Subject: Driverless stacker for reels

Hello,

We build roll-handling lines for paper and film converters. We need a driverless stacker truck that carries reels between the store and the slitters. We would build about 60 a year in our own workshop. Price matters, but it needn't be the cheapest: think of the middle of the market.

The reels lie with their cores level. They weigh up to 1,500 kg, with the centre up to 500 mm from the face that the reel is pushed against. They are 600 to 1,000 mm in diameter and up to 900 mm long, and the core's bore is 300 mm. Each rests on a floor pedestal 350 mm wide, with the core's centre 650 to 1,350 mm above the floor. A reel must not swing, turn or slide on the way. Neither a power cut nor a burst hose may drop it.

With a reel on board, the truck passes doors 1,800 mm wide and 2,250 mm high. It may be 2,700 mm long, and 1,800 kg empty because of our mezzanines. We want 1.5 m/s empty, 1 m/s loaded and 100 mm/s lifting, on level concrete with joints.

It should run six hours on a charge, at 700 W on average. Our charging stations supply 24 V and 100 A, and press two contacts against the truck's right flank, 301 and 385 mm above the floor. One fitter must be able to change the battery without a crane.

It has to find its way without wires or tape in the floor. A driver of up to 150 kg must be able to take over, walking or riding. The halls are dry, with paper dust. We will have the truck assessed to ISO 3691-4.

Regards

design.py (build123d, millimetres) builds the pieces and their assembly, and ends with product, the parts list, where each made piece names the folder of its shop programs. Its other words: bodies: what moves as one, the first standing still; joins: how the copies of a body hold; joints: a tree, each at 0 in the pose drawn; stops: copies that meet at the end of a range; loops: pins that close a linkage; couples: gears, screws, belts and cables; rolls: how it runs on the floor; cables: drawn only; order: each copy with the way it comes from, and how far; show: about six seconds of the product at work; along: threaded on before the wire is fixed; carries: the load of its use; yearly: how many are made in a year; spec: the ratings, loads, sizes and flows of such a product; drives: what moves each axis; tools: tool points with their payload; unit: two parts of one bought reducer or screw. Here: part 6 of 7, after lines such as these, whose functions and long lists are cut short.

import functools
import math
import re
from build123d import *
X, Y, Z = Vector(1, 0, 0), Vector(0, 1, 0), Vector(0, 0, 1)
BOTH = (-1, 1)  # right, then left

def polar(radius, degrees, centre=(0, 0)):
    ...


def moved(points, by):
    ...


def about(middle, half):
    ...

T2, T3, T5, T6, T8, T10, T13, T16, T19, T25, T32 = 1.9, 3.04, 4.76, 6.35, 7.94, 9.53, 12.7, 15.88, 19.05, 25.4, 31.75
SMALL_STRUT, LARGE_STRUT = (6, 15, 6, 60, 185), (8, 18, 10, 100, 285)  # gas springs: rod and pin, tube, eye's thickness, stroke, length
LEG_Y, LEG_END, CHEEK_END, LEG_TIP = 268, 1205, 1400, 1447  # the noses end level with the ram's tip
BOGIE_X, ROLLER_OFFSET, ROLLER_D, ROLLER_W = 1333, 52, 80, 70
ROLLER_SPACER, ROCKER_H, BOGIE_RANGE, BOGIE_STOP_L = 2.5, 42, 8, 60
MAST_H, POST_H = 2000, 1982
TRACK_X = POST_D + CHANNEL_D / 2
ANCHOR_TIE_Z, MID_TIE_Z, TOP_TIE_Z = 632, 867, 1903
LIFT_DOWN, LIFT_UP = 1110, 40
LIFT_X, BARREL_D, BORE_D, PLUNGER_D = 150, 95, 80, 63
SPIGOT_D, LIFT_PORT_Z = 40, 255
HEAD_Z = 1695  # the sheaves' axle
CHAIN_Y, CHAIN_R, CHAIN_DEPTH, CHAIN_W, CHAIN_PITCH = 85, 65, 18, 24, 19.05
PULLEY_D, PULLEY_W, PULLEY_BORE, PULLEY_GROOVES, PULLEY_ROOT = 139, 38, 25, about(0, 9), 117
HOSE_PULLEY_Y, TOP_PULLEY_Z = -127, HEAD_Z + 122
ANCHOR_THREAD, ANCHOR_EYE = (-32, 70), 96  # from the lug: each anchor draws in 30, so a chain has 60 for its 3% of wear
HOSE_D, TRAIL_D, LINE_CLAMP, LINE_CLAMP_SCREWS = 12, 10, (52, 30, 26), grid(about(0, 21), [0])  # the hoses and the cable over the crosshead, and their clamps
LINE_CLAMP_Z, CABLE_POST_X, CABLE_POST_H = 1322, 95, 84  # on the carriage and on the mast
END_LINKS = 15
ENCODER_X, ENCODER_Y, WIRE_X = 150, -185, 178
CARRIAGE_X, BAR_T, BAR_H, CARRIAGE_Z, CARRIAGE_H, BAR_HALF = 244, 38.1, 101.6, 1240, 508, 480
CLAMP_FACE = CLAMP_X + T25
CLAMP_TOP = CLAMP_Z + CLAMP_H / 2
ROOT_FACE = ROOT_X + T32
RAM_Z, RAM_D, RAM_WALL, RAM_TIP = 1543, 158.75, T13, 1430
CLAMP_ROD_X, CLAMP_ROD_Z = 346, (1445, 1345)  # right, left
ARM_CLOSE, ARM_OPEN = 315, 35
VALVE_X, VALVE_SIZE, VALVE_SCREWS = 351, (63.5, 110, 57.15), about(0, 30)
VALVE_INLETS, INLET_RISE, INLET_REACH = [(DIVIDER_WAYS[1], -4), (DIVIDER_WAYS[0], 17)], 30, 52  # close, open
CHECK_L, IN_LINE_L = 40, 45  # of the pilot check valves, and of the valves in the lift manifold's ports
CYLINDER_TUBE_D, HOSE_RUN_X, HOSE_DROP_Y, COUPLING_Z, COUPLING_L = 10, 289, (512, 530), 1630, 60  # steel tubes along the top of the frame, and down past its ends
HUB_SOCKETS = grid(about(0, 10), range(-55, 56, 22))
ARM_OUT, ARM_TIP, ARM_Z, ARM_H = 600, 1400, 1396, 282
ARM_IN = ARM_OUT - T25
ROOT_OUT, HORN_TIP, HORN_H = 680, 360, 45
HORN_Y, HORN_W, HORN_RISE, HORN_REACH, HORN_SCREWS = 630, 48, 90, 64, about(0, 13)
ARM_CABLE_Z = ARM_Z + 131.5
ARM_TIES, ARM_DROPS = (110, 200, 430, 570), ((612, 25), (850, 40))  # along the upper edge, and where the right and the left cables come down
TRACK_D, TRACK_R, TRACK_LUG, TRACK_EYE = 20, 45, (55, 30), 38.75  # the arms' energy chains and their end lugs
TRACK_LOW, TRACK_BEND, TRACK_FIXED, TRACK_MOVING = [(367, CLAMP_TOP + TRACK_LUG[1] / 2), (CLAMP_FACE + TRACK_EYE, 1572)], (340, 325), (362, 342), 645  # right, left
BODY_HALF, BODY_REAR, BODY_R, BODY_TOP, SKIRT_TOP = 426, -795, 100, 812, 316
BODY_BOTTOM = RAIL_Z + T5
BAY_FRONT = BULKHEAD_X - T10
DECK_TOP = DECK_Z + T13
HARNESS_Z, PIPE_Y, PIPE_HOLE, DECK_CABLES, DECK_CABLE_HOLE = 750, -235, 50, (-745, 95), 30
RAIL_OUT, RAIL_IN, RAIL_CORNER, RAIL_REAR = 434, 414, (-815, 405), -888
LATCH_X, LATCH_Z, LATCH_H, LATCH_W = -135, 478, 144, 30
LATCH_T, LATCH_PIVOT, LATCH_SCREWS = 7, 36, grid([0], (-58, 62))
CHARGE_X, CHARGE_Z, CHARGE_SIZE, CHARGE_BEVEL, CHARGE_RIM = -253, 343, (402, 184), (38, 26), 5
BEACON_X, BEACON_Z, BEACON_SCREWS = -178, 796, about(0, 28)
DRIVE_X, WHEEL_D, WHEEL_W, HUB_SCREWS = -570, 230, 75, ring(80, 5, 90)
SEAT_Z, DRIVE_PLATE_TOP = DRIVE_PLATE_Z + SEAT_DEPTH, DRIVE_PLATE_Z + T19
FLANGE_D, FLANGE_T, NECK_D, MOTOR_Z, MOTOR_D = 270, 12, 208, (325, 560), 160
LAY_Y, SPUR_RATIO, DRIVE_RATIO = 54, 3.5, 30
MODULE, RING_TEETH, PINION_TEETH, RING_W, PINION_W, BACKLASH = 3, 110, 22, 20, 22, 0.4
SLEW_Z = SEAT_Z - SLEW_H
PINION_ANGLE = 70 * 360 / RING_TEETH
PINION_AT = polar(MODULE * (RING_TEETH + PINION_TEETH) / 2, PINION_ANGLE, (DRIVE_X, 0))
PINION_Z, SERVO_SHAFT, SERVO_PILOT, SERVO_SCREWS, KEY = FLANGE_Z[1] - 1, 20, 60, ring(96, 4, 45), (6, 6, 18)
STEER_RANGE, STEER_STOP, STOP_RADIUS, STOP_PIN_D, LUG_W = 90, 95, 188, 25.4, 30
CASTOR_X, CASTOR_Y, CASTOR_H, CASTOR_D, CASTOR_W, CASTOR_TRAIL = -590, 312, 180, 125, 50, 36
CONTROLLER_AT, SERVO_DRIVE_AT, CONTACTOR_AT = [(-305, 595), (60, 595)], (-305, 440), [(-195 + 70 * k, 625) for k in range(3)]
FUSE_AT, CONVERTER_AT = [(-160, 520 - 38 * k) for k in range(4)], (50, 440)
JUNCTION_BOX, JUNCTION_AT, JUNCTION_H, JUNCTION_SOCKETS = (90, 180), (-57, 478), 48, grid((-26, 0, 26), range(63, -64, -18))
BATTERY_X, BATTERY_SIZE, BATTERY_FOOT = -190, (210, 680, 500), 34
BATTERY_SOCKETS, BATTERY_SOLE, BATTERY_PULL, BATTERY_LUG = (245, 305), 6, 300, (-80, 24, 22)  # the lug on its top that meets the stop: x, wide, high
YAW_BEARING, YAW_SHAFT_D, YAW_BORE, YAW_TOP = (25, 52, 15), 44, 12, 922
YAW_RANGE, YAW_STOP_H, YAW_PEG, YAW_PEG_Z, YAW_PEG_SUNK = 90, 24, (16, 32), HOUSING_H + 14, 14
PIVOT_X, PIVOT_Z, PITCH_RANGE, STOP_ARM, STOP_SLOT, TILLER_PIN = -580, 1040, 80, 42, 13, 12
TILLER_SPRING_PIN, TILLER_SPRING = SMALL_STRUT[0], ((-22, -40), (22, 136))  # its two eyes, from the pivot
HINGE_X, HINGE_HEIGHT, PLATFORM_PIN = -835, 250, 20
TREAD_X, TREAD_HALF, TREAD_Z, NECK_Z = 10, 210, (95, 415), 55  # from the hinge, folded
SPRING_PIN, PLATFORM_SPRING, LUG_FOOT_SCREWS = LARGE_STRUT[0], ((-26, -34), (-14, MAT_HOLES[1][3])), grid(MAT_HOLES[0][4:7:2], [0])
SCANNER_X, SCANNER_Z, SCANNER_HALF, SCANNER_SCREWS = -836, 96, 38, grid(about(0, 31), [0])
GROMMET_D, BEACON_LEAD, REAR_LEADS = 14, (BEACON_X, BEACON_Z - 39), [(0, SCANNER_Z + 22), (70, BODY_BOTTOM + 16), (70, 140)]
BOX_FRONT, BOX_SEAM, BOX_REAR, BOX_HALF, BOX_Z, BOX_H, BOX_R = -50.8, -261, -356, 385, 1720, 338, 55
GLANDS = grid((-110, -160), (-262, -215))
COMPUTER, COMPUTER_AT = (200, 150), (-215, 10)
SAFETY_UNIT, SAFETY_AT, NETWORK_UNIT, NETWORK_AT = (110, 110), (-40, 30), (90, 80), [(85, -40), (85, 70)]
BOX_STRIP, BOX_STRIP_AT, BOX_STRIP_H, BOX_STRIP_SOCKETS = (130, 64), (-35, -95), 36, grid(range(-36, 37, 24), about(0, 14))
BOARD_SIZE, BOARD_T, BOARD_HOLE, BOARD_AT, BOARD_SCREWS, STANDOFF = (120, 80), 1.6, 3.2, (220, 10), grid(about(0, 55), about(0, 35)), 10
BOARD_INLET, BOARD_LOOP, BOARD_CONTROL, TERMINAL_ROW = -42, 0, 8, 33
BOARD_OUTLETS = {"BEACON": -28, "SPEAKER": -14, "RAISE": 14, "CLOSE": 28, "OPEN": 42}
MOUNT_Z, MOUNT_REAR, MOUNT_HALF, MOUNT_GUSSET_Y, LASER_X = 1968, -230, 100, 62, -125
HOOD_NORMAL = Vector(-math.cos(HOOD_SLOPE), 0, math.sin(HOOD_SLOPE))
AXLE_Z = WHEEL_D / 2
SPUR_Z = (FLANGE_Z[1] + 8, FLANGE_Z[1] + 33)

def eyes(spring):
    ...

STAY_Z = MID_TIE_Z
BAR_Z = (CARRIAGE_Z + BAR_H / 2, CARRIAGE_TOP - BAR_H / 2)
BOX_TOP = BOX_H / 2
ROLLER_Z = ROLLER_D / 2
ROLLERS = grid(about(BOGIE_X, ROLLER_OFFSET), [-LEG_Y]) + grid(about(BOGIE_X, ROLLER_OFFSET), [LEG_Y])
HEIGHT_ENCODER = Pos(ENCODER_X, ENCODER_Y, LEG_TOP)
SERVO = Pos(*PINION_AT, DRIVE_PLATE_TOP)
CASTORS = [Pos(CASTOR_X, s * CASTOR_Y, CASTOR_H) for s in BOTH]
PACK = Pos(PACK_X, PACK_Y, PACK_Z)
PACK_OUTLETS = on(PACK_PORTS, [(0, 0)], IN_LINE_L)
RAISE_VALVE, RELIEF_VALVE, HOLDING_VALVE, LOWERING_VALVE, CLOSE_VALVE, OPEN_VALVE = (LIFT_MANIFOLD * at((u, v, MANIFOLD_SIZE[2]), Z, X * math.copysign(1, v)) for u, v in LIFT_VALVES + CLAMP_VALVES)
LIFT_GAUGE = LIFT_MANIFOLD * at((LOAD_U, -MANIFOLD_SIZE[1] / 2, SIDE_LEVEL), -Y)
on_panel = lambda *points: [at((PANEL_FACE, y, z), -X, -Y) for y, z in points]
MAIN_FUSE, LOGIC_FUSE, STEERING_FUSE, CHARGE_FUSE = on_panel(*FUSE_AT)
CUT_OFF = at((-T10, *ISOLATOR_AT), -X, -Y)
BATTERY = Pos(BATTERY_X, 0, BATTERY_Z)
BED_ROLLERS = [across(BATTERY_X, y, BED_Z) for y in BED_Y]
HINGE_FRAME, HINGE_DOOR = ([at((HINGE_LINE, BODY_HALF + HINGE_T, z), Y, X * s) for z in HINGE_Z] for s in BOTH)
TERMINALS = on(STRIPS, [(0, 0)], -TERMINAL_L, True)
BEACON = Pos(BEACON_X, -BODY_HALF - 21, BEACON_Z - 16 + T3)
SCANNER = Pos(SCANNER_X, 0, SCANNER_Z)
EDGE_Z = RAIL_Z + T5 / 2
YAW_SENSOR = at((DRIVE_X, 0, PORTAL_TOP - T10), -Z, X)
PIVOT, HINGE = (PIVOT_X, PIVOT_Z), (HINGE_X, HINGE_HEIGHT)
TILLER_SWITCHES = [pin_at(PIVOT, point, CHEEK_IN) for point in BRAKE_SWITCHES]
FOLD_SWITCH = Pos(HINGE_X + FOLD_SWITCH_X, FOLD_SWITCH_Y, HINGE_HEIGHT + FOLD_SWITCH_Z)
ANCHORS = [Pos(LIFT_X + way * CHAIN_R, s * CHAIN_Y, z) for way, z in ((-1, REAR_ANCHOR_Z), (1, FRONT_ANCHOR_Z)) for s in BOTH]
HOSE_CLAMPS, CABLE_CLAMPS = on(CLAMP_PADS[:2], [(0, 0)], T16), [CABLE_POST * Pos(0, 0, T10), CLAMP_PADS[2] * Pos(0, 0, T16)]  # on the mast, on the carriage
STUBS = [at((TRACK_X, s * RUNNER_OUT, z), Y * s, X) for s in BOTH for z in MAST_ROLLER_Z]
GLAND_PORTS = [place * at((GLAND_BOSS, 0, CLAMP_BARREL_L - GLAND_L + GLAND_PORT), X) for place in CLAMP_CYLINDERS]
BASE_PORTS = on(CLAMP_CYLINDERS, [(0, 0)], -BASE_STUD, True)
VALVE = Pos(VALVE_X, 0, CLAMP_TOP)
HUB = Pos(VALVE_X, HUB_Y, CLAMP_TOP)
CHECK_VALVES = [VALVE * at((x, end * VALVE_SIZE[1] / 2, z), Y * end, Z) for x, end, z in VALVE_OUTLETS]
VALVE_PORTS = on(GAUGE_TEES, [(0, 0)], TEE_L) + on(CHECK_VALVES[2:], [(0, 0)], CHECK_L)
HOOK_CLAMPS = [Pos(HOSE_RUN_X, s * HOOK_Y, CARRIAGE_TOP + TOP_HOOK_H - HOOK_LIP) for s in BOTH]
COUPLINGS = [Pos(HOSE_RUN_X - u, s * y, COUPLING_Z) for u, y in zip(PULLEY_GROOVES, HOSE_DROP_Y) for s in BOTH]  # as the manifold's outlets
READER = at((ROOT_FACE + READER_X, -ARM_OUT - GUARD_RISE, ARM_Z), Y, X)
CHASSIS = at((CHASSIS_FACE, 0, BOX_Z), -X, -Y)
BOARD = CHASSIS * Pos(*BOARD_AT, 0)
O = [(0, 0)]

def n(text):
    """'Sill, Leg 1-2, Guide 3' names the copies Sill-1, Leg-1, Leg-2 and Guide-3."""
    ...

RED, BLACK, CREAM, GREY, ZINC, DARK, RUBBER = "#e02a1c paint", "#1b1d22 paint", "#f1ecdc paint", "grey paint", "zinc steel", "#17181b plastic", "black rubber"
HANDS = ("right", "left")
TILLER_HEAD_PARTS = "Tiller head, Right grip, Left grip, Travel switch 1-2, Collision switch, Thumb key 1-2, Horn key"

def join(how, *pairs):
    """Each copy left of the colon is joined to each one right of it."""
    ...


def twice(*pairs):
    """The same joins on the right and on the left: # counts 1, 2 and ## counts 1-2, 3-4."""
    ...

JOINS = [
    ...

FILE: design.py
    *join("weld", *twice("Anchor gusset ##: Rear anchor lug #", "@ upright, @ post: Outer sill #", "Foot channel #, Foot cap #: @ upright", "Side plate #: Front wall"), "Line clamp pad 1: Mast tie 2", "Cable post: Cylinder stay"),
    *join("weld", "Bogie stop 1: Leg cheek 1", "Bogie stop 2: Inner leg cheek 1", "Bogie stop 3: Inner leg cheek 2", "Bogie stop 4: Leg cheek 2", "Drive pad 1-3: Deck", "Battery stop bracket: Bulkhead"),
    *join("weld", *twice("Leg cheek #, Inner leg cheek #, Carriage stop #, Outer sill #, @ upright, @ post: Leg #", "Leg nose #: Leg cheek #, Inner leg cheek #", "Outer web #, Side plate #, Foot channel #: Outer sill #", "Foot cap #, Side plate #: Foot channel #")),
    *join("weld", *twice("@ upright, Post cap #, Mast tie 1-2, Top tie, Bottom tie, Box rail 1-2, Front wall: @ post"), "Mount gusset 1-2: Laser mount"),
    *join("weld", "Battery floor: Front wall, Bulkhead", "Deck, Castor shelf 1-2: Bulkhead, Bracket backing", "Battery keeper 1-2, Battery guide 1-2, Roller bearer 1-2: Battery floor", "Front wall, Bulkhead, Deck, Castor shelf 1-2, Bumper rail, Door stop, Bracket backing: Body shell", "Scanner bracket: Bumper rail", "Right hood post, Left hood post, Steering stop 1-2: Deck", "Lid tab 1-2: Body shell"),
    *join("weld", "Bridge leg 1-2: Bridge top", "Tiller cheek 1-2: Tiller base", "Stem front, Stem back: Stem side 1-2", "Bracket cheek 1-2: Bracket back, Platform stop", "Bracket lug 1-2: Platform stop", "Switch lug: Bracket back"),
    *join("weld", "Platform arm 1-2, Platform side 1-2: Platform tread", "Tread lug 1-2: Lug foot", "Platform belly: Platform side 1-2", "Pulley cheek 1-2: Crosshead, Pulley cap", *twice("Chain guard #: Pulley cheek #")),
    *join("weld", "Carriage runner 1-2, Carriage end 1-2: Lower bar, Upper bar", "Front anchor lug 1-2, Line clamp pad 2-3: Lower bar", "Wire lug: Upper bar"),
    *join("weld", "Guide 1-3, Top guide, Top hook 1-2, Centre lug, Ram cheek 1-2, Cylinder anchor 1-2, Energy chain lug 2: Clamp plate", "Top hook 1-2, Energy chain lug 1: Top guide", "Ram cheek 1-2, Ram: Ram plate", "Ram, Ram plug, Ram lug 1-2: Ram cap"),
    *join("weld", *twice("@ arm, Arm rib ##, Rod lug #, Lower slider #, Upper slider #: Root plate #", "Arm rib ##: @ arm"), "Energy chain lug 3: Root plate 2"),
    *join("weld", "Slider heel 1: Lower slider 1", "Slider heel 2: Upper slider 1", "Slider heel 3: Lower slider 2", "Slider heel 4: Upper slider 2"),
    *join("weld", "Box roof, Box floor: Box body", "Box lip 1: Box floor", "Box lip 2: Box roof", "Cover end 1-2, Cover brow: Box cover"),
    *join("press", *twice("Roller axle ##: Rocker ##", "Sheave bearing outer #: Chain sheave #", "Cross pin #: Clamp cylinder rod #"), "Tiller bearing outer 1-2: Tiller housing", "Yaw peg: Tiller shaft", "Centre pin: Upper bar"),
    *join("press", "Grommet 1-4, Terminal bush 1-2: Body shell", "Pipe grommet: Front wall", "Deck grommet: Deck", *[f"Lug bush {k}: Energy chain lug {k}" for k in (1, 2, 3)]),
    *join("press", "Bogie pin 1: Leg cheek 1", "Bogie pin 2: Leg cheek 2", "Tiller pin 1-2, Tiller spring pin: Stem side 1", "Short spring pin: Tiller cheek 1", "Platform spring pin 1: Bracket lug 1", "Platform spring pin 2: Tread lug 1", "Platform pin 1: Bracket cheek 1", "Platform pin 2: Bracket cheek 2", "Pulley pin: Pulley cheek 1"),
    *join("press", *[f"Roller bearing outer {2 * k - 1}-{2 * k}: Load roller {k}" for k in (1, 2, 3, 4)]),
    *join("glue", *twice("@ jaw pad: @ pad plate"), "Cable tie 1-5: Right arm", "Cable tie 6-10: Left arm", "Presence mat: Platform tread, Platform mat", "Side safety edge 1-2, Rear safety edge: Bumper rail", "Wall edge trim: Front wall", "Bulkhead edge trim: Bulkhead"),
    # Pliers set the circlips in their grooves; they don't snap on by a push
    *join("snap", *twice("Circlip 20 #: Bogie pin #", "Circlip 12 #: Tiller pin #"), "Circlip 20 3: Platform pin 1", "Circlip 20 4: Platform pin 2", "Circlip 25 1: Tiller shaft", "Circlip 25 2, Circlip 35 1-2: Sheave axle", "Circlip 25 3: Pulley pin"),
    *join("snap", "Circlip 6 1: Short spring pin", "Circlip 6 2: Tiller spring pin", *twice("Circlip 8 #: Platform spring pin #", "Sheave circlip #: Chain sheave #")),
]


def joint(name, kind, on_body, moves, point, axis, span=None, **more):
    return {"name": name, "type": kind, "on": on_body, "moves": moves, "at": list(point), "axis": list(axis), **({"range": list(span)} if span else {}), **more}


def free(body, on_body, point, axis, **more):
    return joint(body, "hinge", on_body, body, point, axis, **more)


def eye(origin, point):
    return origin[0] + point[0], 0, origin[1] + point[1]


def strut_joints(name, origin, spring, size):
    """A gas spring's own stroke. Its eye turns freely: that range is only as much as the linkage asks"""
    (low, high), (stroke, length) = (Vector(*eye(origin, point)) for point in spring), size[3:]
    spare = round(length - eyes(spring), 2)
    return [joint(f"{name} strut", "hinge", name, f"{name} strut", high, Y, (-100, 100)), joint(f"{name} strut rod", "slide", f"{name} strut", f"{name} strut rod", low, (low - high).normalized(), (spare - stroke, spare))]


JOINTS = [
    joint("steer", "hinge", "frame", "drive unit", (DRIVE_X, 0, SLEW_Z), Z, about(0, STEER_RANGE)),  # the controller's range; the lug meets the steering stops 5 degrees later
    joint("traction", "hinge", "drive unit", "drive wheel", (DRIVE_X, 0, AXLE_Z), Y),
    joint("lift", "slide", "frame", "carriage", (TRACK_X, 0, CARRIAGE_Z), Z, (-LIFT_DOWN, LIFT_UP)),
    *[joint(f"{hand} arm", "slide", "carriage", f"{hand} arm", (CLAMP_ROD_X, s * ARM_IN, z), Y * -s, (-ARM_OPEN, ARM_CLOSE)) for s, hand, z in zip(BOTH, HANDS, CLAMP_ROD_Z)],
    joint("crosshead", "slide", "frame", "crosshead", (LIFT_X, 0, HEAD_Z), Z, (-LIFT_DOWN / 2, LIFT_UP / 2)),
    free("lay shaft", "drive unit", (DRIVE_X, LAY_Y, SPUR_Z[0]), Z),
    free("traction rotor", "drive unit", (DRIVE_X, 0, MOTOR_Z[0]), Z),
    free("steering rotor", "frame", SERVO.position, Z),
    free("steering pinion", "frame", (*PINION_AT, PINION_Z), Z),
    *[joint(f"{hand} bogie", "hinge", "frame", f"{hand} bogie", (BOGIE_X, s * LEG_Y, ROLLER_Z), Y, about(0, BOGIE_RANGE), holds_by="load") for s, hand in zip(BOTH, HANDS)],  # they rock only on an uneven floor
    *[free(f"load roller {k + 1}", f"{HANDS[k // 2]} bogie", (*point, ROLLER_Z), Y) for k, point in enumerate(ROLLERS)],
    *[free(f"{hand} castor", "frame", place.position, Z) for hand, place in zip(HANDS, CASTORS)],
    *[free(f"{hand} castor wheel", f"{hand} castor", (CASTOR_X - CASTOR_TRAIL, s * CASTOR_Y, CASTOR_D / 2), Y) for s, hand in zip(BOTH, HANDS)],
    *[free(f"battery roller {k + 1}", "frame", place.position, X) for k, place in enumerate(BED_ROLLERS)],
    *[free(f"mast roller {k + 1}", "carriage", place.position, Y) for k, place in enumerate(STUBS)],
    *[free(f"{hand} sheave", "crosshead", (LIFT_X, s * CHAIN_Y, HEAD_Z), Y) for s, hand in zip(BOTH, HANDS)],
    free("hose pulley", "crosshead", (LIFT_X, HOSE_PULLEY_Y, HEAD_Z), Y),
    free("cable pulley", "crosshead", (LIFT_X, 0, TOP_PULLEY_Z), Y),
    joint("tiller yaw", "hinge", "frame", "tiller post", (DRIVE_X, 0, YAW_TOP), Z, about(0, YAW_RANGE), holds_by="hand"),  # not geared to the wheel: the steering servo follows its sensor
    joint("tiller pitch", "hinge", "tiller post", "tiller", eye(PIVOT, O[0]), -Y, (0, PITCH_RANGE), holds_by="hand"),  # a hand holds it down, its gas spring holds it up
    *strut_joints("tiller", PIVOT, TILLER_SPRING, SMALL_STRUT),
    joint("platform", "hinge", "frame", "platform", eye(HINGE, O[0]), -Y, (0, 90), holds_by="hand"),  # a hand only swings it: its gas spring nearly balances it and keeps it folded, its weight keeps it down
    *strut_joints("platform", HINGE, PLATFORM_SPRING, LARGE_STRUT),
    joint("door", "hinge", "frame", "door", HINGE_FRAME[0].position, Z, (0, 180), after={"latch": 90}, holds_by="hand"),
    joint("latch", "hinge", "door", "latch", (LATCH_X, BODY_HALF, LATCH_Z + LATCH_PIVOT), Y, (0, 90), holds_by=n("Latch lever, Latch housing")),
]


def stop(name, value, copies):
    return {"joint": name, "at": value, "between": n(copies)}


def put(copies, way=Z, travel=100, **more):
    return {"put": [copies] if copies[0] == "@" else n(copies), "from": list(way), "travel": travel, **more}


def lead(copies, *path):
    return {"put": [copies] if copies[0] == "@" else n(copies), "path": [list(move) for move in path]}


def first(copies):
    return {"put": n(copies)}


def group(name, *steps):
    return {"group": name, "steps": list(steps)}


def inward(copies, travel=100):
    """The first half of the copies comes from the right, the second from the left."""
    names = n(copies)
    return [{"put": half, "from": [0, s, 0], "travel": travel} for s, half in zip(BOTH, (names[: len(names) // 2], names[len(names) // 2 :]))]


def outward(copies, travel=100):
    return [{**step, "from": [0, -step["from"][1], 0]} for step in inward(copies, travel)]


def roller_steps(k):
    return group(f"roller {k}", first(f"Load roller {k}"), put(f"Roller bearing inner {2 * k - 1}, Roller bearing outer {2 * k - 1}", -Y, 30), put(f"Roller tube {k}", Y, 70), put(f"Roller bearing inner {2 * k}, Roller bearing outer {2 * k}", Y, 30), put(f"Roller axle {k}", Y, 100), *inward(f"Roller spacer {2 * k - 1}-{2 * k}", 20))


def bogie_steps(k):
    a, b = 2 * k + 1, 2 * k + 2
    name = f"{HANDS[k]} bogie"
    return [roller_steps(a), roller_steps(b), group(name, first(f"Rocker {a}"), put(f"@roller {a}", Y, 20), put(f"@roller {b}", Y, 20), put(f"Rocker {b}", Y, 20)), put(f"@{name}", -Z, 120), put(f"Bogie pin {k + 1}", Y * BOTH[k], 140), put(f"Circlip 20 {k + 1}, Cheek screw {k + 1}", Y * -BOTH[k], 15)]


def chain_steps(k):
    return [group(f"chain {k}", first(f"Chain anchor {k}, Chain end {k}"), put(f"Anchor nut {2 * k - 1}", -Z, 80)), put(f"@chain {k}", Z, 60), put(f"Anchor nut {2 * k}", -Z, 40)]


def arm_steps(k):
    s, hand = BOTH[k], HANDS[k].title()
    out, (a, b) = Y * s, (2 * k + 1, 2 * k + 2)
    slides = []
    for bar, level in zip((2 * k, 2 * k + 1), BOTH):
        for face, way in enumerate((-X, Z * level * -s, X)):
            shim, slide = 4 * bar + 2 * face + 1, 6 * bar + 2 * face + 1
            pads, screws, aside = f"Slide {slide}-{slide + 1}", f"Slide screw {2 * slide - 1}-{2 * slide + 2}", Z * level * -s * 70
            if face < 2:
                slides += [put(f"Slide shim {shim}-{shim + 1}", way, 20), put(pads, way, 20), put(screws, way, 20)]
            else:
                slides += [lead(pads, way * 6, aside), lead(screws, way * 14.5, aside)]
    return [
        group(f"{hand} pad", first(f"{hand} pad plate"), put(f"{hand} jaw pad", -out, 20)),
        group(
            f"{hand} arm",
            first(f"Root plate {k + 1}"), put(f"Lower slider {k + 1}, Upper slider {k + 1}, Rod lug {k + 1}" + ", Energy chain lug 3" * k, -X), put(f"Slider heel {a}-{b}", -X), put(f"{hand} arm", X), put(f"Arm rib {a}-{b}", out),
            *slides,
            put(f"@{hand} pad", -out, 30), put(f"Pad screw {10 * k + 1}-{10 * k + 10}", -out, 30), put(f"Cable tie {5 * k + 1}-{5 * k + 5}", out, 20),
        ),
        put(f"@{hand} arm", out, 520), put(f"Spherical washer {k + 1}", out, 50), put(f"Slotted nut {k + 1}", out, 40), put(f"Cross pin {k + 1}", -X, 40),
    ]


ORDER = [
    # The chassis is welded and painted
    first("Sill"), put("Sill web", X), *inward("Leg 1-2"), put("Leg cheek 1-2, Inner leg cheek 1-2", X), put("Bogie stop 1-4"), put("Leg nose 1-2", X), *inward("Outer sill 1-2"), put("Outer web 1-2", X), put("Carriage stop 1-2"),
    put("Right post, Left post"), put("Right upright, Left upright", X), put("Post cap 1-2"), put("Bottom tie", -X), put("Shelf gusset 1-2", X), put("Cylinder shelf"),
    put("Mast tie 1-2, Top tie", -X), put("Cylinder stay, Rear anchor lug 1-2, Line clamp pad 1", X, 250), put("Anchor gusset 1-4", X, 250), put("Cable post"), put("Box rail 1-2", -X), *inward("Foot channel 1-2"), put("Foot cap 1-2"), *inward("Side plate 1-2"),
    put("Front wall", -X), put("Battery floor", -X), put("Battery keeper 1-2, Battery guide 1-2"), put("Roller bearer 1-2", -Z), put("Bulkhead", -X), put("Battery stop bracket", Y), put("Castor shelf 1-2", -X), put("Deck", -X), put("Drive pad 1-3"), put("Steering stop 1-2", -Z), put("Body shell", -X, 850), put("Bumper rail", -X, 900),
    put("Scanner bracket", -X), put("Right hood post, Left hood post"), put("Door stop", -Y), lead("Bracket backing", X * 20, -Z * 300), *outward("Lid tab 1-2"),
    put("Pipe grommet, Wall edge trim, Bulkhead edge trim", X, 15), put("Deck grommet", Z, 15), put("Terminal bush 1-2", Y, 15),
    # Wheels and steering, with the chassis on trestles
    *bogie_steps(0), *bogie_steps(1),
    put("Castor plate 1, Castor fork 1, Castor wheel 1", -Z, 200), put("Castor plate 2, Castor fork 2, Castor wheel 2", -Z, 200), put("Castor screw 1-8", -Z, 30),
    *[put(f"Battery roller {k}, Battery roller axle {k}", -Z, 80) for k in (1, 2, 3, 4)], put("Battery roller screw 1-4", -X, 20), put("Battery roller screw 5-8", X, 20),
    group(
        "drive unit",
        first("Drive gearbox housing, Drive lay shaft, Drive wheel shaft, Drive taper bearing 1-2, Drive shaft seal, Traction motor stator, Traction motor rotor, Traction brake, Traction encoder"),
        put("Drive wheel", -Y, 100), put("Wheel screw 1-5", -Y, 60), put("Ring gear", Z, 420), put("Slewing bearing inner, Slewing bearing outer", Z, 400), put("Ring gear screw 1-8", Z, 70),
    ),
    lead("Drive plate", Z * 60, X * 40, Z * 480), put("Drive plate screw 1-6", Z, 50), put("@drive unit", -Z, 660), put("Slewing screw 1-8", Z, 40),
    put("Steering gearbox, Steering servo motor, Steering servo rotor, Steering output shaft", Z, 90), put("Servo screw 1-2, Servo screw 4", Z, 560), lead("Servo screw 3", Z * 280, X * 60, Z * 280), put("Steering key", Vector(*polar(1, PINION_ANGLE - 180 + 180 / PINION_TEETH)), 8),
    put("Steering pinion", -Z, 40), put("Pinion washer", -Z, 20), put("Pinion screw with thread lock", -Z, 30), put("Centre switch", Z, 70),
    group("bridge", first("Bridge top"), put("Bridge leg 1-2", -Z)),
    group(
        "tiller bridge",
        first("Tiller housing"), put("Tiller bearing inner 1, Tiller bearing outer 1", -Z, 30), put("Tiller bearing inner 2, Tiller bearing outer 2", Z, 50), put("Tiller shaft", Z, 130),
        put("Yaw peg", X, 30), put("Circlip 25 1", -Z, 40), put("@bridge", -Z, 50), put("Tiller housing screw 1-4", Z, 30), put("Tiller angle sensor", -Z, 40), put("Angle sensor screw 1-2", -Z, 20),
    ),
    put("@tiller bridge", Z, 540), put("Bridge screw 1-4", Z, 560),
    # Hydraulics and power
    group(
        "manifold",
        first("Lift manifold"), put("Gallery plug 1-3", Y, 15), put("Gallery plug 4-5", -Y, 15), put("Gallery plug 6-7", -Z, 15), put("Lift check valve, Lift relief valve", -X, 60), put("Raise valve, Lowering valve, Clamp valve 1-2", -X, 60),
        put("Lowering flow valve, Clamp pressure valve, Opening pressure valve", Z, 20), put("Lift hose fitting, Clamp hose fitting 1-2", Z, 20), put("Pressure transducer 3", -Z, 20),
    ),
    group("power pack", first("Pump block"), put("Oil tank", -Z, 190), put("Pump motor", Z, 20), put("Pump tie screw 1-4", Z, 320), put("Port seal 1-2", -X, 10), put("@manifold", -X, 30), put("Lift manifold screw 1-2", -X, 100)),
    put("@power pack", Z, 520), put("Pump screw 1-2", X, 40),
    group("controllers", first("Controller plate"), put("Traction controller, Pump controller, Steering drive, Contactor 1-3, Main fuse, Logic fuse, Steering fuse, Charging fuse, Logic converter, Junction box", -X, 20), put("Device screw 1-28", -X, 20)),
    put("@controllers", Z, 450), put("Controller plate screw 1-4", -X, 30),
    group("charging plate", first("Charging plate"), put("Charging strip 1-2", -Y, 20), put("Strip screw 1-4", -Y, 50)),
    put("@charging plate", -Y, 40), put("Charging plate screw 1-2", -Y, 30), put("Strip terminal screw 1-2", -Y, 60), put("Terminal sleeve 1-2", Y, 50), put("Cable lug 1-2", Y, 30), put("Terminal washer 1-2", Y, 30), put("Strip terminal nut 1-2", Y, 30),
    lead("Isolator", -X * 20, Z * 300), lead("Isolator screw 1-2", -X * 100, Z * 300),
    # The battery rolls in from a trolley. With its bar off it rolls out until its lug meets the stop, which is unscrewed through the door only when the trolley stands under it
    put("Battery", Y, 820), lead("Battery stop", -Z * 80, Y * 60), put("Battery stop screw 1-2", Y, 40), put("Battery bar", Z, 30), put("Battery screw 1-2", Z, 40),
    # Lift
    put("Lift limit switch", X, 200), put("Limit switch screw 1-2", X, 200), put("Height encoder", Z, 30), put("Encoder screw 1-2", Z, 30), lead("Lift cylinder barrel, Lift cylinder rod", Z * 22, X * 150), put("Stay screw 1-2", X, 40), put("Burst valve", -Y, 20),
    put("Hose clamp 1", X, 20), put("Line clamp screw 1-2", X, 40), put("Cable clamp 1", -X, 20), put("Line clamp screw 5-6", -X, 40), *chain_steps(1), *chain_steps(2),
    *[group(f"sheave {k + 1}", first(f"Chain sheave {k + 1}"), put(f"Sheave bearing inner {k + 1}, Sheave bearing outer {k + 1}", Y * -s, 40), put(f"Sheave circlip {k + 1}", Y * -s, 15)) for k, s in enumerate(BOTH)],
    group(
        "crosshead",
        first("Crosshead"), put("Pulley cheek 1-2"), put("Pulley cap"), *inward("Chain guard 1-2"), put("Sheave axle", -Y, 200), put("Crosshead set screw 1", -X, 30), put("@sheave 1", -Y, 100), put("@sheave 2", Y, 50), *inward("Circlip 35 1-2", 70),
        put("Hose pulley 1", -Y, 60), put("Circlip 25 2", -Y, 15), put("Hose pulley 2", X, 160), put("Pulley pin", -Y, 90), put("Circlip 25 3", Y, 15),
    ),
    group(
        "carriage",
        first("Lower bar"), put("Carriage runner 1-2", -X), put("Upper bar", X), *inward("Carriage end 1-2"), put("Front anchor lug 1-2, Wire lug, Line clamp pad 2-3", -X), put("Centre pin", Z, 40),
        put("Hose clamp 2, Cable clamp 2", -X, 20), put("Line clamp screw 3-4, Line clamp screw 7-8", -X, 40),
        *[put(f"Mast roller stub {k + 1}, Mast roller {k + 1}", Y * BOTH[k // 2], 40) for k in range(4)], *outward("Stub screw 1-8", 50),
    ),
    put("@carriage", Z, 780), put("Mast stop 1-2", Z, 140), put("Mast stop screw 1-2", X, 50),
    *chain_steps(3), *chain_steps(4), put("@crosshead", Z, 400), put("Crosshead set screw 2", -X, 220),
    # Clamp
    group("ram tip", first("Ram cap"), put("Ram plug", -X), put("Ram lug 1-2", X, 40)),
    group("ram", first("Ram plate"), put("Ram", X), put("@ram tip", X)),
    group(
        "clamp valves",
        first("Clamp manifold"), put("Flow divider", -X, 60), *inward("Pilot check valve 1-2", 20), *inward("Gauge tee 1-2", 20), *inward("Pilot check valve 3-4", 20),
        *inward("Clamp tube fitting 1-2", 20), *inward("Clamp tube fitting 3-4", 20), put("Pressure transducer 1-2", -X, 20),
    ),
    group(
        "clamp",
        first("Clamp plate"), put("Centre lug", -X), put("Ram cheek 1-2, Cylinder anchor 1-2, Energy chain lug 2", X), put("Guide 1-3, Top guide", X), put("Top hook 1-2, Energy chain lug 1"), put("@ram", X), put("Ram tip sensor", X, 80),
        put("Clamp cylinder barrel 1, Clamp cylinder rod 1", -Y, 720), put("Clamp cylinder barrel 2, Clamp cylinder rod 2", Y, 720), *outward("Cylinder nut 1-2", 40), *outward("Clamp tube fitting 7-8", 20), put("Clamp tube fitting 5-6", Z, 20),
        put("@clamp valves", Z, 20), put("Sensor hub", Z, 20), put("Clamp manifold screw 1-2, Hub screw 1-2", Z, 70), put("Inlet elbow 1-2", Z, 20),
        put("Cylinder tube clamp 1-2", Z, 20), put("Cylinder tube clamp screw 1-4", Z, 40),
    ),
    lead("@clamp", Z * 25, X * 120), put("Lower hook 1-2", -Z, 40), put("Hook screw 1-4", -X, 80), *arm_steps(0), *arm_steps(1),
    put("Lug bush 1-2", -Y, 15), put("Lug bush 3", Y, 15),
    group("reader", first("Reader guard"), put("Code reader", Y, 60), put("Reader screw 1-6", -Y, 20)), put("@reader", -Y, 40), put("Guard screw 1-2", -Y, 30),
    put("Distance sensor", Y, 40), put("Distance sensor screw 1-4", Y, 20), put("Cable horn, Scanner perch", Z, 20), put("Horn screw with thread lock 1-4", Z, 30), put("Horn stud nut 1-2", Z, 20), put("Horn stud 1-2", Z, 40), put("Load camera", -Z, 20), put("Load scanner", Z, 20), put("Camera screw with thread lock 1-4", Z, 20),
    # Mast top and control box
    group("laser", first("Laser mount"), put("Mount gusset 1-2", -Z), put("Laser spacer 1-4", Z, 20), put("Navigation laser", Z, 20), put("Laser screw 1-4", -Z, 40)),
    put("@laser", Z, 100), put("Mount screw 1-4", X, 25), put("Mast duct", -Y, 20), put("Duct screw 1-2", -Y, 60),
    group(
        "box",
        first("Box body"), put("Box floor", -Z), put("Box roof"), put("Box lip 1-2", -X), put("Cable gland 1-4", -Z, 20), put("Gland nut 1-4", Z, 20),
        put("Stub antenna 3, Whip antenna, Speaker", -Y, 20), put("Stub antenna 4", Y, 20), put("Antenna nut 3, Antenna nut 5, Speaker screw 1-2", Y, 20), put("Antenna nut 4", -Y, 20),
    ),
    group(
        "box electrics",
        first("Box chassis plate"), put("Navigation computer, Safety controller, Network switch, Radio, Terminal strip, Board standoff 1-4", -X, 20), put("Box device screw 1-12", -X, 80), put("Valve board", -X, 20), put("Board screw 1-4", -X, 20),
    ),
    group(
        "box cover",
        first("Box cover"), put("Cover end 1", -Z), put("Cover end 2"), put("Cover brow", -X), put("Touch screen, Screen glass", -X, 60), put("Screen screw 1-4", X, 20), put("Button collar 1-5", -X, 10),
        put("Key switch, Selector switch 1-2, Start button, Emergency stop button, Stub antenna 1-2", -X, 30), put("Contact block 1-5, Antenna nut 1-2", X, 30),
    ),
    put("@box", -X, 30), put("Box spacer 1-4", -X, 250), put("@box electrics", -X, 250), put("Box screw 1-4", -X, 40), put("@box cover", -X, 100), put("Cover screw 1-2", -Z, 20), put("Cover screw 3-4", Z, 20),
    # Door, covers, tiller and fittings
    group("door", first("Door"), put("Latch housing, Latch lever", Y, 30), put("Latch screw 1-2", -Y, 20)),
    put("@door", Y, 40), put("Hinge frame leaf 1, Hinge door leaf 1", Y, 20), put("Hinge frame leaf 2, Hinge door leaf 2", Y, 20), put("Hinge screw 1-8", Y, 20), lead("Latch tongue", -Y * 15, Z * 400),
    put("Rear hood", -X, 340), put("Cover washer 1-4", HOOD_NORMAL, 20), put("Hood screw 1-4", HOOD_NORMAL, 20),  # with the platform down, four screws open the drive bay
    group("tiller base", first("Tiller base"), put("Tiller cheek 1-2")), put("@tiller base", Z, 30), put("Tiller base screw 1-4", Z, 40), lead("Tiller brake switch 1-2", Y * 8, X * 60),
    group(
        "tiller",
        first("Stem side 1"), put("Stem front, Stem back", Y), put("Stem side 2", Y), put("Tiller gas spring barrel, Tiller gas spring rod", -Z, 200), put("Long eye spacer 1-2", Z, 90), put("Tiller spring pin", -Y, 80), put("Circlip 6 2", Y, 15),
        put(TILLER_HEAD_PARTS, Z, 70), *inward("Tiller head screw 1-4", 25),
    ),
    put("@tiller", Z, 140), put("Short eye spacer 1-2", -X, 40), put("Tiller pin 1-2, Short spring pin", -Y, 80), put("Circlip 12 1-2, Circlip 6 1", Y, 15),
    # The lids go on round the fitted tiller, and come off the same way
    lead("Top lid", Z * 3, -X * 520), put("Cover washer 5-6", Z, 20), put("Top lid screw 1-2", Z, 20), lead("Lid insert", X * 275, Z * 40), put("Battery lid", Z, 130), *inward("Battery lid screw 1-4", 20),
    put("Grommet 1-3", -X, 12), put("Grommet 4", -Y, 12), put("Rear scanner", Z, 20), put("Scanner screw 1-2", Z, 20),
    group("bracket", first("Bracket back"), put("Bracket cheek 1-2", -X), put("Platform stop", -X), put("Bracket lug 1-2, Switch lug"), put("Platform switch", -Z, 40)), put("@bracket", -X, 100), put("Bracket screw 1-4", -X, 40),
    group("platform strut", first("Lug foot"), put("Tread lug 1-2", -X), put("Platform gas spring barrel, Platform gas spring rod", -X), put("Platform spring pin 2", -Y, 45), put("Circlip 8 2", Y, 15)),
    group("platform", first("Platform tread"), put("Platform arm 1-2, Platform side 1-2", -X), put("Platform belly", -X), put("Presence mat", X, 20), put("Platform mat", X, 20), put("@platform strut", -Z, 200), put("Lug foot screw 1-2", X, 20)),
    put("@platform", -X, 120), *inward("Platform pin 1-2", 50), *outward("Circlip 20 3-4", 15), put("Platform spring pin 1", -Y, 45), put("Circlip 8 1", Y, 15),
    put("Beacon bracket", -Y, 20), put("Beacon bracket screw 1-2", -Y, 20), put("Status beacon", Z, 20), put("Beacon nut", -Z, 20),
    *inward("Foot disc 1-2", 20), *inward("Foot disc screw 1-4", 20), *inward("Side safety edge 1-2", 30), put("Rear safety edge", -X, 40),
]


def cable(d, *route, finish=RUBBER, body="frame", bend=None):
    """A cable through corners (x, y, z) or (x, y, z, bend radius); a name puts the corners after it on that body. Two bends share a leg that is too short for both."""
    corners = []
    for item in route:
        if isinstance(item, str):
            body = item
        else:
            corners.append((body, Vector(*tuple(item)[:3]), (*item, bend or 4 * d)[3]))
    legs = [b[1] - a[1] for a, b in zip(corners, corners[1:])]
    reach = [0, *[radius * math.tan(math.radians(max(come.get_angle(go), 20)) / 2) for (_, _, radius), come, go in zip(corners[1:], legs, legs[1:])], 0]
    share = [min(1, leg.length / (a + b or 1)) for leg, a, b in zip(legs, reach, reach[1:])]
    through = [(corners[0][0], corners[0][1], legs[0])]
    for k, (body, here, _) in enumerate(corners[1:-1], 1):
        cut = reach[k] * min(share[k - 1 : k + 1])
        through += [(body, here - legs[k - 1].normalized() * cut, legs[k - 1]), (body, here + legs[k].normalized() * cut, legs[k])]
    end = (corners[-1][0], corners[-1][1], legs[-1])
    through = [a for a, b in zip(through, [None, *through]) if b is None or min((a[1] - b[1]).length, (a[1] - end[1]).length) > 1] + [end]
    return {"d": d, "finish": finish, "through": [[body, [round(v, 1) for v in point], [round(v, 3) for v in way.normalized()]] for body, point, way in through]}


def spot(place, u=0, v=0, w=0):
    return (place * Pos(u, v, w)).position


def plug(place, u, v, w, stand=30):
    """The end of a cable on a terminal, and a corner in front of it."""
    return spot(place, u, v, w), spot(place, u, v, w + stand)


def over(y, z, radius):
    """Up behind a wheel of the crosshead, and down in front of it."""
    corners = [polar(radius / math.cos(math.pi / 8), 157.5 - 45 * k, (LIFT_X, z)) for k in range(4)]
    return "crosshead", *[(u, y, v, radius) for u, v in corners], "carriage"


def link(d, start, end, *between, finish=RUBBER):
    return cable(d, *start, *between, *end[::-1], finish=finish)


TRACTION, PUMP = on_panel(*CONTROLLER_AT)
FIRST_SWITCH, SECOND_SWITCH, CHARGE_SWITCH = on_panel(*CONTACTOR_AT)
STEERING, LOGIC, JUNCTION = on_panel(SERVO_DRIVE_AT, CONVERTER_AT, JUNCTION_AT)
PLUS = "red rubber"
BREAKOUT = spot(BOARD, 7, -95, 40)
BATTERY_TOP = BATTERY_SIZE[2] + 26
HOSE_R, TRAIL_R = (PULLEY_ROOT + HOSE_D) / 2, (PULLEY_ROOT + TRAIL_D) / 2
BEHIND_X, SLOT_Z, LEAD_D = CARRIAGE_X - 11, HARNESS_Z, 6
LIFT_HOSE_BEND, HOSE_BEND = 65, 45
MAST_LEAD_Z, DECK_LEAD_Z = MAST_H - 6, DRIVE_PLATE_TOP + 30  # under the laser's window, and over the drive plate's screws
JUNCTION_WAYS = [
    "charging contactor", "pump controller", "raise valve", "close valve", "open valve", "lift pressure", "converter", "converter on",
    "second contactor", "tiller upright", "tiller down", "beacon", "scanner", "safety edges", "platform switch", "presence mat",
    "first contactor", "traction controller", "logic harness", "valve harness", "steering drive", "traction speed",
]
STRIP_WAYS = ["computer", "screen", "safety controller", "key switch", "radio", "logic harness", "network switch", "valve board"]


def terminal(place, k, stand=40):
    """B+, B-, U, V and W of a motor controller."""
    return plug(place, 22 * k - 44, 45, 62, stand)


def signal(place, u, stand=24):
    """A way of a motor controller's signal socket."""
    return plug(place, u, -46, 64, stand)


def contact(place, s, stand=40):
    return plug(place, 13 * s, 20, 66, stand)


def junction(name, stand=40):
    return plug(JUNCTION, *JUNCTION_SOCKETS[JUNCTION_WAYS.index(name)], JUNCTION_H, stand)


def through_bay(y, z):
    """From the drive bay through the bulkhead and the front wall."""
    return (BAY_FRONT - 60, y, z), (-60, y, z)


def up_to_box(y, z, x, gland):
    """From the drive bay up the inside of the right post, and into the control box."""
    gx, gy = GLANDS[gland]
    return *through_bay(y, z), (x, y, z), (x, y, 1380), (x - 50, y, 1465), (gx, gy, 1465), (gx, gy, BOX_Z - BOX_TOP + 60)


def up_through_deck(k, name):
    """From under the deck, round the drive unit, to the junction box."""
    x, y = polar(4.5, 90 * k, DECK_CABLES)
    z = DECK_LEAD_Z + 6 * k
    return (x, y, 200), (x, y, z), (-640, 150, z), (-420, 150, z), *junction(name, 50)[::-1]


def down_the_tiller(s, name):
    """Through the tiller's hollow shaft to the junction box."""
    x, y = DRIVE_X - 3.3, 1.9 * s
    return (x, y, YAW_TOP + 45), (x, y, 725), "frame", (-440, -45 + 4 * s, 725), *junction(name, 65)[::-1]


def in_box(u, v, w, stand=30):
    return plug(CHASSIS, u, v, w, stand)


def strip(name, stand=60):
    return in_box(*moved(BOX_STRIP_SOCKETS, BOX_STRIP_AT)[STRIP_WAYS.index(name)], BOX_STRIP_H, stand)


def safety(u, stand=30):
    return in_box(SAFETY_AT[0] + u, SAFETY_AT[1] + 39, 80, stand)


def network(k, u, stand=30):
    """A socket of the switch or of the radio."""
    return in_box(NETWORK_AT[k][0] + u, NETWORK_AT[k][1] + 24, 42 + 8 * k, stand)


def computer(u, stand=35):
    return spot(CHASSIS, COMPUTER_AT[0] + u, COMPUTER_AT[1] - 87, 28), spot(CHASSIS, COMPUTER_AT[0] + u, COMPUTER_AT[1] - 87 - stand, 28)


def board_terminal(u, s=-1):
    return spot(BOARD, u, s * (TERMINAL_ROW + 2), STANDOFF + 6), spot(BOARD, u, s * (TERMINAL_ROW + 28), STANDOFF + 6)


def hub_socket(k, stand=30):
    return plug(HUB, *HUB_SOCKETS[k], 26, stand)


def clamped(place, y, z):
    """A line's place in or beyond a twin clamp."""
    return spot(place, w=LINE_CLAMP[2] / 2).X, y, z

def clamp_hose(k):
    """From the lift manifold through a clamp on the mast, over the crosshead, and through a clamp on the carriage that keeps it taut, to the clamp's manifold."""
    y, (mast, carriage) = HOSE_PULLEY_Y + PULLEY_GROOVES[k], HOSE_CLAMPS
    mouth = spot(VALVE, VALVE_INLETS[k][0] - INLET_REACH, VALVE_INLETS[k][1], VALVE_SIZE[2] + INLET_RISE)
    port, z, riser, low = spot(PACK_OUTLETS[k + 1], w=30), SLOT_Z + 22 - 13 * k, y - 90 - 34 * k, LINE_CLAMP_Z - 65 - 16 * k
    to_mast = port, (port.X, port.Y, z), (-494 + 13 * k, 225 + 20 * k, z), (-420, y, z), clamped(mast, y, z), clamped(mast, y, MID_TIE_Z + 40)
    on_carriage = clamped(carriage, y, LINE_CLAMP_Z + 40), clamped(carriage, y, low), clamped(carriage, riser, low), (BEHIND_X - 12, riser, mouth.Z + 20 * k), (mouth.X - 48, mouth.Y, mouth.Z), mouth
    return cable(HOSE_D, *to_mast, *over(y, HEAD_Z, HOSE_R), *on_carriage, bend=HOSE_BEND)


def trailing_cable():
    """Ethernet and power for the sensor hub: over the crosshead between its two clamps."""
    y, (mast, carriage), turn, low = PULLEY_GROOVES[1], CABLE_CLAMPS, STAY_Z + 33, LINE_CLAMP_Z - 97
    to_mast = (*GLANDS[1], 1620), (*GLANDS[1], 1485), (62, -236, 1485), (62, -236, turn), (62, -50, turn), clamped(mast, y, turn), clamped(mast, y, 1000)
    on_carriage = clamped(carriage, y, LINE_CLAMP_Z + 40), clamped(carriage, y, low), clamped(carriage, 150, low), (BEHIND_X - 10, 150, 1856)
    return cable(TRAIL_D, *network(0, 18, 60), *to_mast, *over(y, TOP_PULLEY_Z, TRAIL_R), *on_carriage, *hub_socket(0, 55)[::-1])


def cylinder_tube(k):
    """Of steel, as no hose may lie behind the clamp's check valves: from an outlet of the manifold along the top of the frame and down past its end, then in through the clamp plate's waist to a gland or a base."""
    s, base = BOTH[k % 2], k // 2
    port, (x, y, _), top = spot(VALVE_PORTS[k], w=30), spot(COUPLINGS[k]), spot(HOOK_CLAMPS[0], w=LINE_CLAMP[2] / 2).Z
    down = port, port + Y * s * 22, (x, s * 215, port.Z), (x, s * 290, port.Z), (x, s * 365, top), (x, y, top)
    mouth = spot(BASE_PORTS[1 - k % 2] if base else GLAND_PORTS[k], w=30)
    if base:
        z = mouth.Z + (65 if s > 0 else 30)
        inward = (x, y, z + 45), (CLAMP_FACE - 12, s * 490, z), (CLAMP_FACE - 12, s * 420, z), (CLAMP_FACE + 12, s * 335, z), (mouth.X, s * 250, mouth.Z)
    else:
        z = RAM_Z + 5
        inward = (x, y, z), (CLAMP_FACE - 8, s * 440, z), (mouth.X, s * 365, z), (mouth.X, mouth.Y, z)
    return cable(CYLINDER_TUBE_D, *down, *inward, mouth, finish=ZINC, body="carriage")


def pilot_line(k):
    """Pressure ahead of one of a cylinder's two check valves opens the other, at the manifold's far end, so that the far side of its piston can drain."""
    start, end, x = spot(CHECK_VALVES[k], w=9), spot(CHECK_VALVES[3 - k], w=CHECK_L - 16), VALVE_X - 52 - 6 * k
    return cable(4, start - X * 9.5, (x, start.Y, start.Z), (x, start.Y / -2, start.Z), (x, end.Y, end.Z), end - X * 9.5, finish=ZINC, body="carriage")


def valve_lead(valve, k, end):
    """From a coil's plug past the bridge's leg."""
    corner = spot(valve, 0, 70 + 5 * k, 36)
    return link(4, (spot(valve, 0, 38, 36), corner), end, (corner.X, 217, corner.Z), (-500, 217, corner.Z), (-470, 160, corner.Z))


def oil(start, end):
    return {"of": "oil", "bar": 160, "in": list(start), "out": list(end), "bore": 5}


def energy_chain(k, aside=0, up=0):
    """From an arm round the rolling bend to the lug on the clamp frame."""
    (x, low), turn = TRACK_LOW[k], BOTH[k] * (TRACK_BEND[k] - TRACK_R)
    return "carriage", (x + aside, turn, low + 2 * TRACK_R + up, TRACK_R), (x + aside, turn, low - up, TRACK_R)


def energy_chain_body(k):
    (x, low), s = TRACK_LOW[k], BOTH[k]
    return cable(TRACK_D, (x, s * TRACK_MOVING, low + 2 * TRACK_R), *energy_chain(k), (x, s * TRACK_FIXED[k], low), finish=DARK, body=f"{HANDS[k]} arm")


def reader_lead(k):
    """In the ties on the right arm, up its root plate, through its energy chain, and behind the manifold to the hub."""
    s, wall, drop, (x, low) = BOTH[k], -ARM_OUT - 6.2, ROOT_FACE + ARM_DROPS[0][0], TRACK_LOW[0]
    by, y, top = 3.2 * s, -HORN_Y - 36 + 3.2 * s, low + 2 * TRACK_R
    on_arm = spot(READER, -66, 9 * s, 26), (ROOT_FACE + 740, -618, ARM_Z - 9 * s), (drop - by, wall, ARM_Z - 20 - by), (drop - by, wall, ARM_CABLE_Z - by), (ROOT_FACE + 60, wall, ARM_CABLE_Z - by)
    on_frame = (x - by, by - 391, low), (270 + by, by - 391, low), (270 + by, -200, CLAMP_TOP - 4), (270 + by, 120, CLAMP_TOP - 4), (280 + by, 170, CLAMP_TOP + 60)
    return cable(LEAD_D, *on_arm, (ROOT_FACE + 6, y, ARM_CABLE_Z + 25), (ROOT_FACE + 6, y, top), (x - by, y, top), *energy_chain(0, -by), *on_frame, *hub_socket(k + 1, 34)[::-1], body="right arm")


def left_lead(k, *start):
    """Down outside the left root plate, through its energy chain under the upper guide, and up behind the carriage bar to the hub."""
    (aside, up), (x, low) = polar(3.6, 90 + 120 * k), TRACK_LOW[1]
    top, y = low + 2 * TRACK_R + up, 170 + 7 * k
    on_frame = (x + aside, 385 + 7 * k, low - up), (262 - aside, 385 + 7 * k, low - up), (262 - aside, y, low + 15), (BEHIND_X, y, low + 50), (BEHIND_X, y, CLAMP_TOP + 66)
    return cable(LEAD_D, *start, (x + aside, ROOT_OUT + 12, top), *energy_chain(1, aside, up), *on_frame, *hub_socket((5, 3, 4)[k], 40)[::-1], body="left arm")


# Supply rails
#   Battery 24 V, 250 A: isolator, 250 A fuse and two main contactors in series feed the traction and pump controllers by 35 mm2 leads, and the steering drive through a 50 A fuse.
#   Charging 24 V, 100 A: the two strips reach the battery through a 125 A fuse and the third contactor, which closes only when docked.
#   Logic 24 V, 10 A: from the converter, which has a 20 A fuse ahead of the contactors and runs only while the key switch closes its on/off input. The junction box passes it to
#     the three controllers' key inputs and the sensors of the power unit, and the logic harness to the terminal strip, which feeds each unit in the control box through a fuse.
#   Ethernet power, 30 W: from the switch to the navigation laser, and to the sensor hub and all sensors on the clamp.
#   Valves 24 V, 2.5 A: from the valve board's inlet through the safety controller's two relays in series, back to the board.
# Drives and sensors
#   Traction motor, its brake and its encoder's first output: traction controller. Steering servo, its encoder and the centre switch: steering drive.
#   Pump motor, and the lowering valve on a current-controlled output that is fed behind the contactors: pump controller.
#   Raise, close and open valves, the beacon and the speaker: valve board, switched by the safety controller, through the valve harness and the junction box.
#   CAN: computer, terminal strip, logic harness, junction box, the three controllers; from these to the battery, tiller head, tiller angle sensor and height encoder.
#   Code reader, distance sensor, load scanner, camera, ram tip sensor, both clamp pressure transducers and both cylinder encoders: a socket each of the sensor hub. Touch screen: computer.
#   The clamp's transducers read the oil that each check valve traps: the computer closes the clamp again at 90% of the grip, and lowers the load and stops if that doesn't hold.
#   While the lift's pressure shows a reel, the computer stops lowering with the ram's axis 700 mm above the floor, which keeps a 1,000 mm reel off the legs.
# Stop circuit
#   Stop button, safety edges, rear scanner, lift limit switch, lift pressure transducer, both tiller brake switches, platform switch and presence mat: safety controller.
#   Each of its two channels feeds the coil of one main contactor and reads that contactor's mirror contact, by the logic harness and the junction box; it won't restart on a welded contact.
#   The traction encoder's two safety channels have a lead of their own, by the junction box and the logic harness, to the safety controller, which stops the truck if it passes its speed for that direction.
#   A stop opens both contactors and the valves' supply: the brake sets, and all valves shut and hold.
#   Driverless travel needs the tiller upright and the platform folded, and is held to 0.3 m/s with the load leading. Travel by hand needs the tiller between 10 and 70 degrees, and a rider if the platform is down.
CABLES = [
    *[cable(CHAIN_DEPTH, spot(ANCHORS[k], w=ANCHOR_EYE + END_LINKS * CHAIN_PITCH), *over(s * CHAIN_Y, HEAD_Z, CHAIN_R), spot(ANCHORS[k + 2], w=ANCHOR_EYE + END_LINKS * CHAIN_PITCH), finish="blackened steel") for k, s in enumerate(BOTH)],
    *[energy_chain_body(k) for k in (0, 1)],
    cable(1.5, spot(HEIGHT_ENCODER, WIRE_X - ENCODER_X, 0, 122), "carriage", (WIRE_X, ENCODER_Y, BAR_Z[1] + T13), finish="stainless steel"),
    # Hoses
    cable(16, *plug(PACK_OUTLETS[0], 0, 0, 30, 76), (-490, 222, SLOT_Z - 13), (-400, 110, SLOT_Z - 13), (-240, 110, SLOT_Z - 13), (-70, PIPE_Y, SLOT_Z - 13), (-70, PIPE_Y, LIFT_PORT_Z + 10), (LIFT_X, PIPE_Y, LIFT_PORT_Z + 10), (LIFT_X, -102, LIFT_PORT_Z), bend=LIFT_HOSE_BEND),
    *[clamp_hose(k) for k in (0, 1)],
    *[cylinder_tube(k) for k in range(4)],
    *[cable(d, spot(place, w=long / 2), spot(place, w=-long / 2), finish=ZINC, body="carriage") for place in COUPLINGS for d, long in ((14, COUPLING_L), (19, 22))],
    *[pilot_line(k) for k in range(4)],
    # Battery rail
    link(10, plug(BATTERY, 0, BATTERY_SOCKETS[0] + 15, BATTERY_TOP, 80), (spot(CUT_OFF, 11, 40, 26), spot(CUT_OFF, 11, 104, 26)), finish=PLUS),
    link(10, (spot(CUT_OFF, -11, 40, 26), spot(CUT_OFF, -11, 160, 26)), plug(MAIN_FUSE, -30, 0, 38, 100), (-250, -20, 760), (-465, -20, 745), finish=PLUS),
    link(10, plug(MAIN_FUSE, 30, 0, 38, 70), contact(FIRST_SWITCH, 1, 42), finish=PLUS),
    link(10, contact(FIRST_SWITCH, -1), contact(SECOND_SWITCH, 1), (-433, -196, 718), (-433, -124, 718), finish=PLUS),
    link(10, contact(SECOND_SWITCH, -1, 56), terminal(TRACTION, 0, 60), finish=PLUS),
    link(10, contact(SECOND_SWITCH, -1, 56), terminal(PUMP, 0, 60), finish=PLUS),
    link(10, plug(BATTERY, 0, BATTERY_SOCKETS[0] - 15, BATTERY_TOP, 135), terminal(PUMP, 1), (-270, 82, 758), (-429, 82, 758)),
    link(10, terminal(PUMP, 1, 72), terminal(TRACTION, 1, 72), (-461, -100, 610)),
    link(7, contact(SECOND_SWITCH, -1, 30), plug(STEERING_FUSE, -30, 0, 38, 58), finish=PLUS),
    link(7, plug(STEERING_FUSE, 30, 0, 38, 58), plug(STEERING, -20, 24, 52, 44), finish=PLUS),
    link(7, terminal(TRACTION, 1, 30), plug(STEERING, -8, 24, 52, 40)),
    link(5, plug(MAIN_FUSE, 30, 0, 38), plug(LOGIC_FUSE, 30, 0, 38), finish=PLUS),
    link(5, plug(LOGIC_FUSE, -30, 0, 38, 45), plug(LOGIC, 15, 24, 48, 35), finish=PLUS),
    link(5, terminal(PUMP, 1, 25), plug(LOGIC, 5, 24, 48, 39)),
    link(8, contact(CHARGE_SWITCH, 1, 44), plug(CHARGE_FUSE, -30, 0, 38, 72), finish=PLUS),
    link(8, plug(CHARGE_FUSE, 30, 0, 38, 80), plug(MAIN_FUSE, 30, 0, 38, 80), finish=PLUS),
    link(8, (spot(TERMINALS[1], 18, 0, 5), spot(TERMINALS[1], 70, 0, 5)), contact(CHARGE_SWITCH, -1, 35), (CHARGE_X + 70, -365, 728), (-428, -365, 728), (-428, -42, 728), finish=PLUS),
    link(8, (spot(TERMINALS[0], 18, 0, 5), spot(TERMINALS[0], 85, 0, 5)), terminal(TRACTION, 1, 55), (CHARGE_X + 85, -372, 742), (-444, -372, 742)),
    # Motors
    *[cable(10, *terminal(TRACTION, k + 2, 36 + 12 * k), (-440 - 8 * k, -170, 690 + 12 * k), (DRIVE_X + 10, -60, 700 + 12 * k), "drive unit", (DRIVE_X - 88, 22 * k - 22, 690), (DRIVE_X - 88, 22 * k - 22, MOTOR_Z[1] + 8)) for k in range(3)],
    cable(6, *signal(TRACTION, 0, 30), (-455, -170, 600), (-520, -60, 680), "drive unit", (DRIVE_X, 0, 690), (DRIVE_X, 0, MOTOR_Z[1] + 82)),
    cable(6, *junction("traction speed", 70), (-450, -100, 560), (-510, -40, 692), "drive unit", (DRIVE_X + 14, 0, 700), (DRIVE_X + 14, 0, MOTOR_Z[1] + 82)),
    cable(5, *signal(TRACTION, -15, 30), (-462, -160, 590), (-520, -80, 668), "drive unit", (DRIVE_X, -48, 668), (DRIVE_X, -48, MOTOR_Z[1] + 54)),
    *[link(10, terminal(PUMP, k, 40), (spot(PACK, x, -81, 195), spot(PACK, x, -135, 195)), finish=finish) for k, x, finish in ((0, 22, PLUS), (2, -22, RUBBER))],
    link(9, plug(STEERING, 10, 24, 52, 60), (spot(SERVO, 44, 0, 196), spot(SERVO, 110, 0, 196)), (-470, -150, 490)),
    link(4, plug(STEERING, 24, 24, 52, 20), plug(Pos(DRIVE_X + STOP_RADIUS, 0, DECK_TOP), 0, 0, 24, 30), (-410, -150, 375)),
    # Logic supply, key input and CAN of the three controllers
    link(6, plug(LOGIC, -6, 24, 48, 26), junction("converter", 26)),
    link(4, plug(LOGIC, -17, 24, 48, 20), junction("converter on", 20)),
    link(6, signal(TRACTION, -25), junction("traction controller")),
    link(6, signal(PUMP, 25), junction("pump controller")),
    link(6, plug(STEERING, 0, 24, 52, 28), junction("steering drive", 32)),
    link(5, plug(BATTERY, 0, BATTERY_SOCKETS[1], BATTERY_SIZE[2] + 18, 150), signal(PUMP, -18, 22), (-280, 135, 765), (-412, 135, 765)),
    cable(7, "tiller", (PIVOT_X + 38, 13, PIVOT_Z + 153), (PIVOT_X + 38, 13, PIVOT_Z + 70), (PIVOT_X + 21, 13, PIVOT_Z + 20), "tiller post", (PIVOT_X + 21, 13, PIVOT_Z - 30), (DRIVE_X + 2.3, 0, YAW_TOP + 45), (DRIVE_X + 2.3, 0, 735), "frame", (-450, -20, 735), *signal(PUMP, 0, 50)[::-1]),
    link(4, plug(YAW_SENSOR, 0, 20, 18, 22), signal(PUMP, 8, 42), (-445, 0, 744)),
    cable(5, spot(HEIGHT_ENCODER, -5, -40, 48), spot(HEIGHT_ENCODER, -5, -60, 48), (130, PIPE_Y - 10, 190), (40, PIPE_Y - 14, LIFT_PORT_Z), (-35, PIPE_Y - 14, LIFT_PORT_Z), (-35, PIPE_Y - 14, 728), (-420, PIPE_Y - 14, 728), *signal(TRACTION, -6, 30)[::-1]),
    # Coils and mirror contacts, valves and the lift pressure
    *[link(5, plug(place, 0, -10, 49, 25), junction(f"{name} contactor", 26)) for name, place in (("first", FIRST_SWITCH), ("second", SECOND_SWITCH), ("charging", CHARGE_SWITCH))],
    *[valve_lead(valve, k, end) for valve, k, end in ((RAISE_VALVE, 0, junction("raise valve", 60)), (LOWERING_VALVE, 0, signal(PUMP, -26, 40)), (CLOSE_VALVE, 1, junction("close valve", 60)), (OPEN_VALVE, 2, junction("open valve", 60)))],
    link(4, plug(LIFT_GAUGE, 0, 0, 52), junction("lift pressure", 60), (-530, 217, 402), (-480, 217, 402), (-460, 150, 430)),
    # Safety inputs and the beacon
    cable(4, spot(SCANNER, 24, 0, 22), (-760, 0, SCANNER_Z + 22), *up_through_deck(3, "scanner")),
    cable(4, (RAIL_REAR + 2, 70, EDGE_Z + 12), (RAIL_REAR + 14, 70, BODY_BOTTOM + 16), (DECK_CABLES[0] + 4.5, 70, BODY_BOTTOM + 16), *up_through_deck(0, "safety edges")),
    *[cable(4, (BODY_REAR + 10, s * (RAIL_OUT + 10), EDGE_Z - 3), (BODY_REAR - 8, s * (RAIL_OUT + 6), EDGE_Z - 3), (RAIL_CORNER[0] - 9, s * (RAIL_CORNER[1] + 4), EDGE_Z - 3)) for s in BOTH],
    cable(3, spot(FOLD_SWITCH, w=-16), spot(FOLD_SWITCH, w=-60), (FOLD_SWITCH.position.X, 68, REAR_LEADS[2][1]), (DECK_CABLES[0] - 4.5, 68, REAR_LEADS[2][1]), *up_through_deck(2, "platform switch")),
    cable(3, "platform", (HINGE_X + TREAD_X + 1.5, 72, HINGE_HEIGHT + TREAD_Z[0] + 6), (HINGE_X + TREAD_X + 2, 72, HINGE_HEIGHT + NECK_Z), "frame", (HINGE_X - 8, 72, HINGE_HEIGHT), (HINGE_X + 16, 72, REAR_LEADS[2][1]), (DECK_CABLES[0], 72, REAR_LEADS[2][1]), *up_through_deck(1, "presence mat")),
    cable(3, "tiller post", *plug(TILLER_SWITCHES[0], 0, 0, 14, 11), (DRIVE_X + 10, 4, YAW_TOP + 65), *down_the_tiller(-1, "tiller upright")),
    cable(3, "tiller post", *plug(TILLER_SWITCHES[1], 0, 0, 14, 10), (PIVOT_X + 54, 3, PIVOT_Z + 30), (PIVOT_X + 60, 3, PIVOT_Z - 30), *down_the_tiller(1, "tiller down")),
    cable(4, spot(BEACON, w=-12), spot(BEACON, w=-26), (BEACON_X, -340, BEACON_LEAD[1]), (-400, -340, SLOT_Z + 20), (-480, -60, 560), *junction("beacon", 70)[::-1]),
    # The two harnesses to the control box: logic rail, key, CAN, contactor coils and safety inputs; then the valves and the beacon
    cable(12, *junction("logic harness", 85), (-470, -266, 600), (-470, -266, 768), *up_to_box(-266, 768, 62, 0), *strip("logic harness")[::-1]),
    cable(10, *junction("valve harness", 100), (-485, -252, 600), (-485, -252, 752), *up_to_box(-252, 752, 78, 2), BREAKOUT),
    *[cable(4, *board_terminal(BOARD_OUTLETS[name]), BREAKOUT) for name in ("BEACON", "RAISE", "CLOSE", "OPEN")],
    # On the mast
    cable(7, (LASER_X, -75, MAST_LEAD_Z), (LASER_X, -150, MAST_LEAD_Z), (-12, -290, MAST_LEAD_Z), (-12, -363, MAST_LEAD_Z), (-12, -363, 1500), (*GLANDS[3], 1490), (*GLANDS[3], 1590), *network(0, 8, 60)[::-1]),
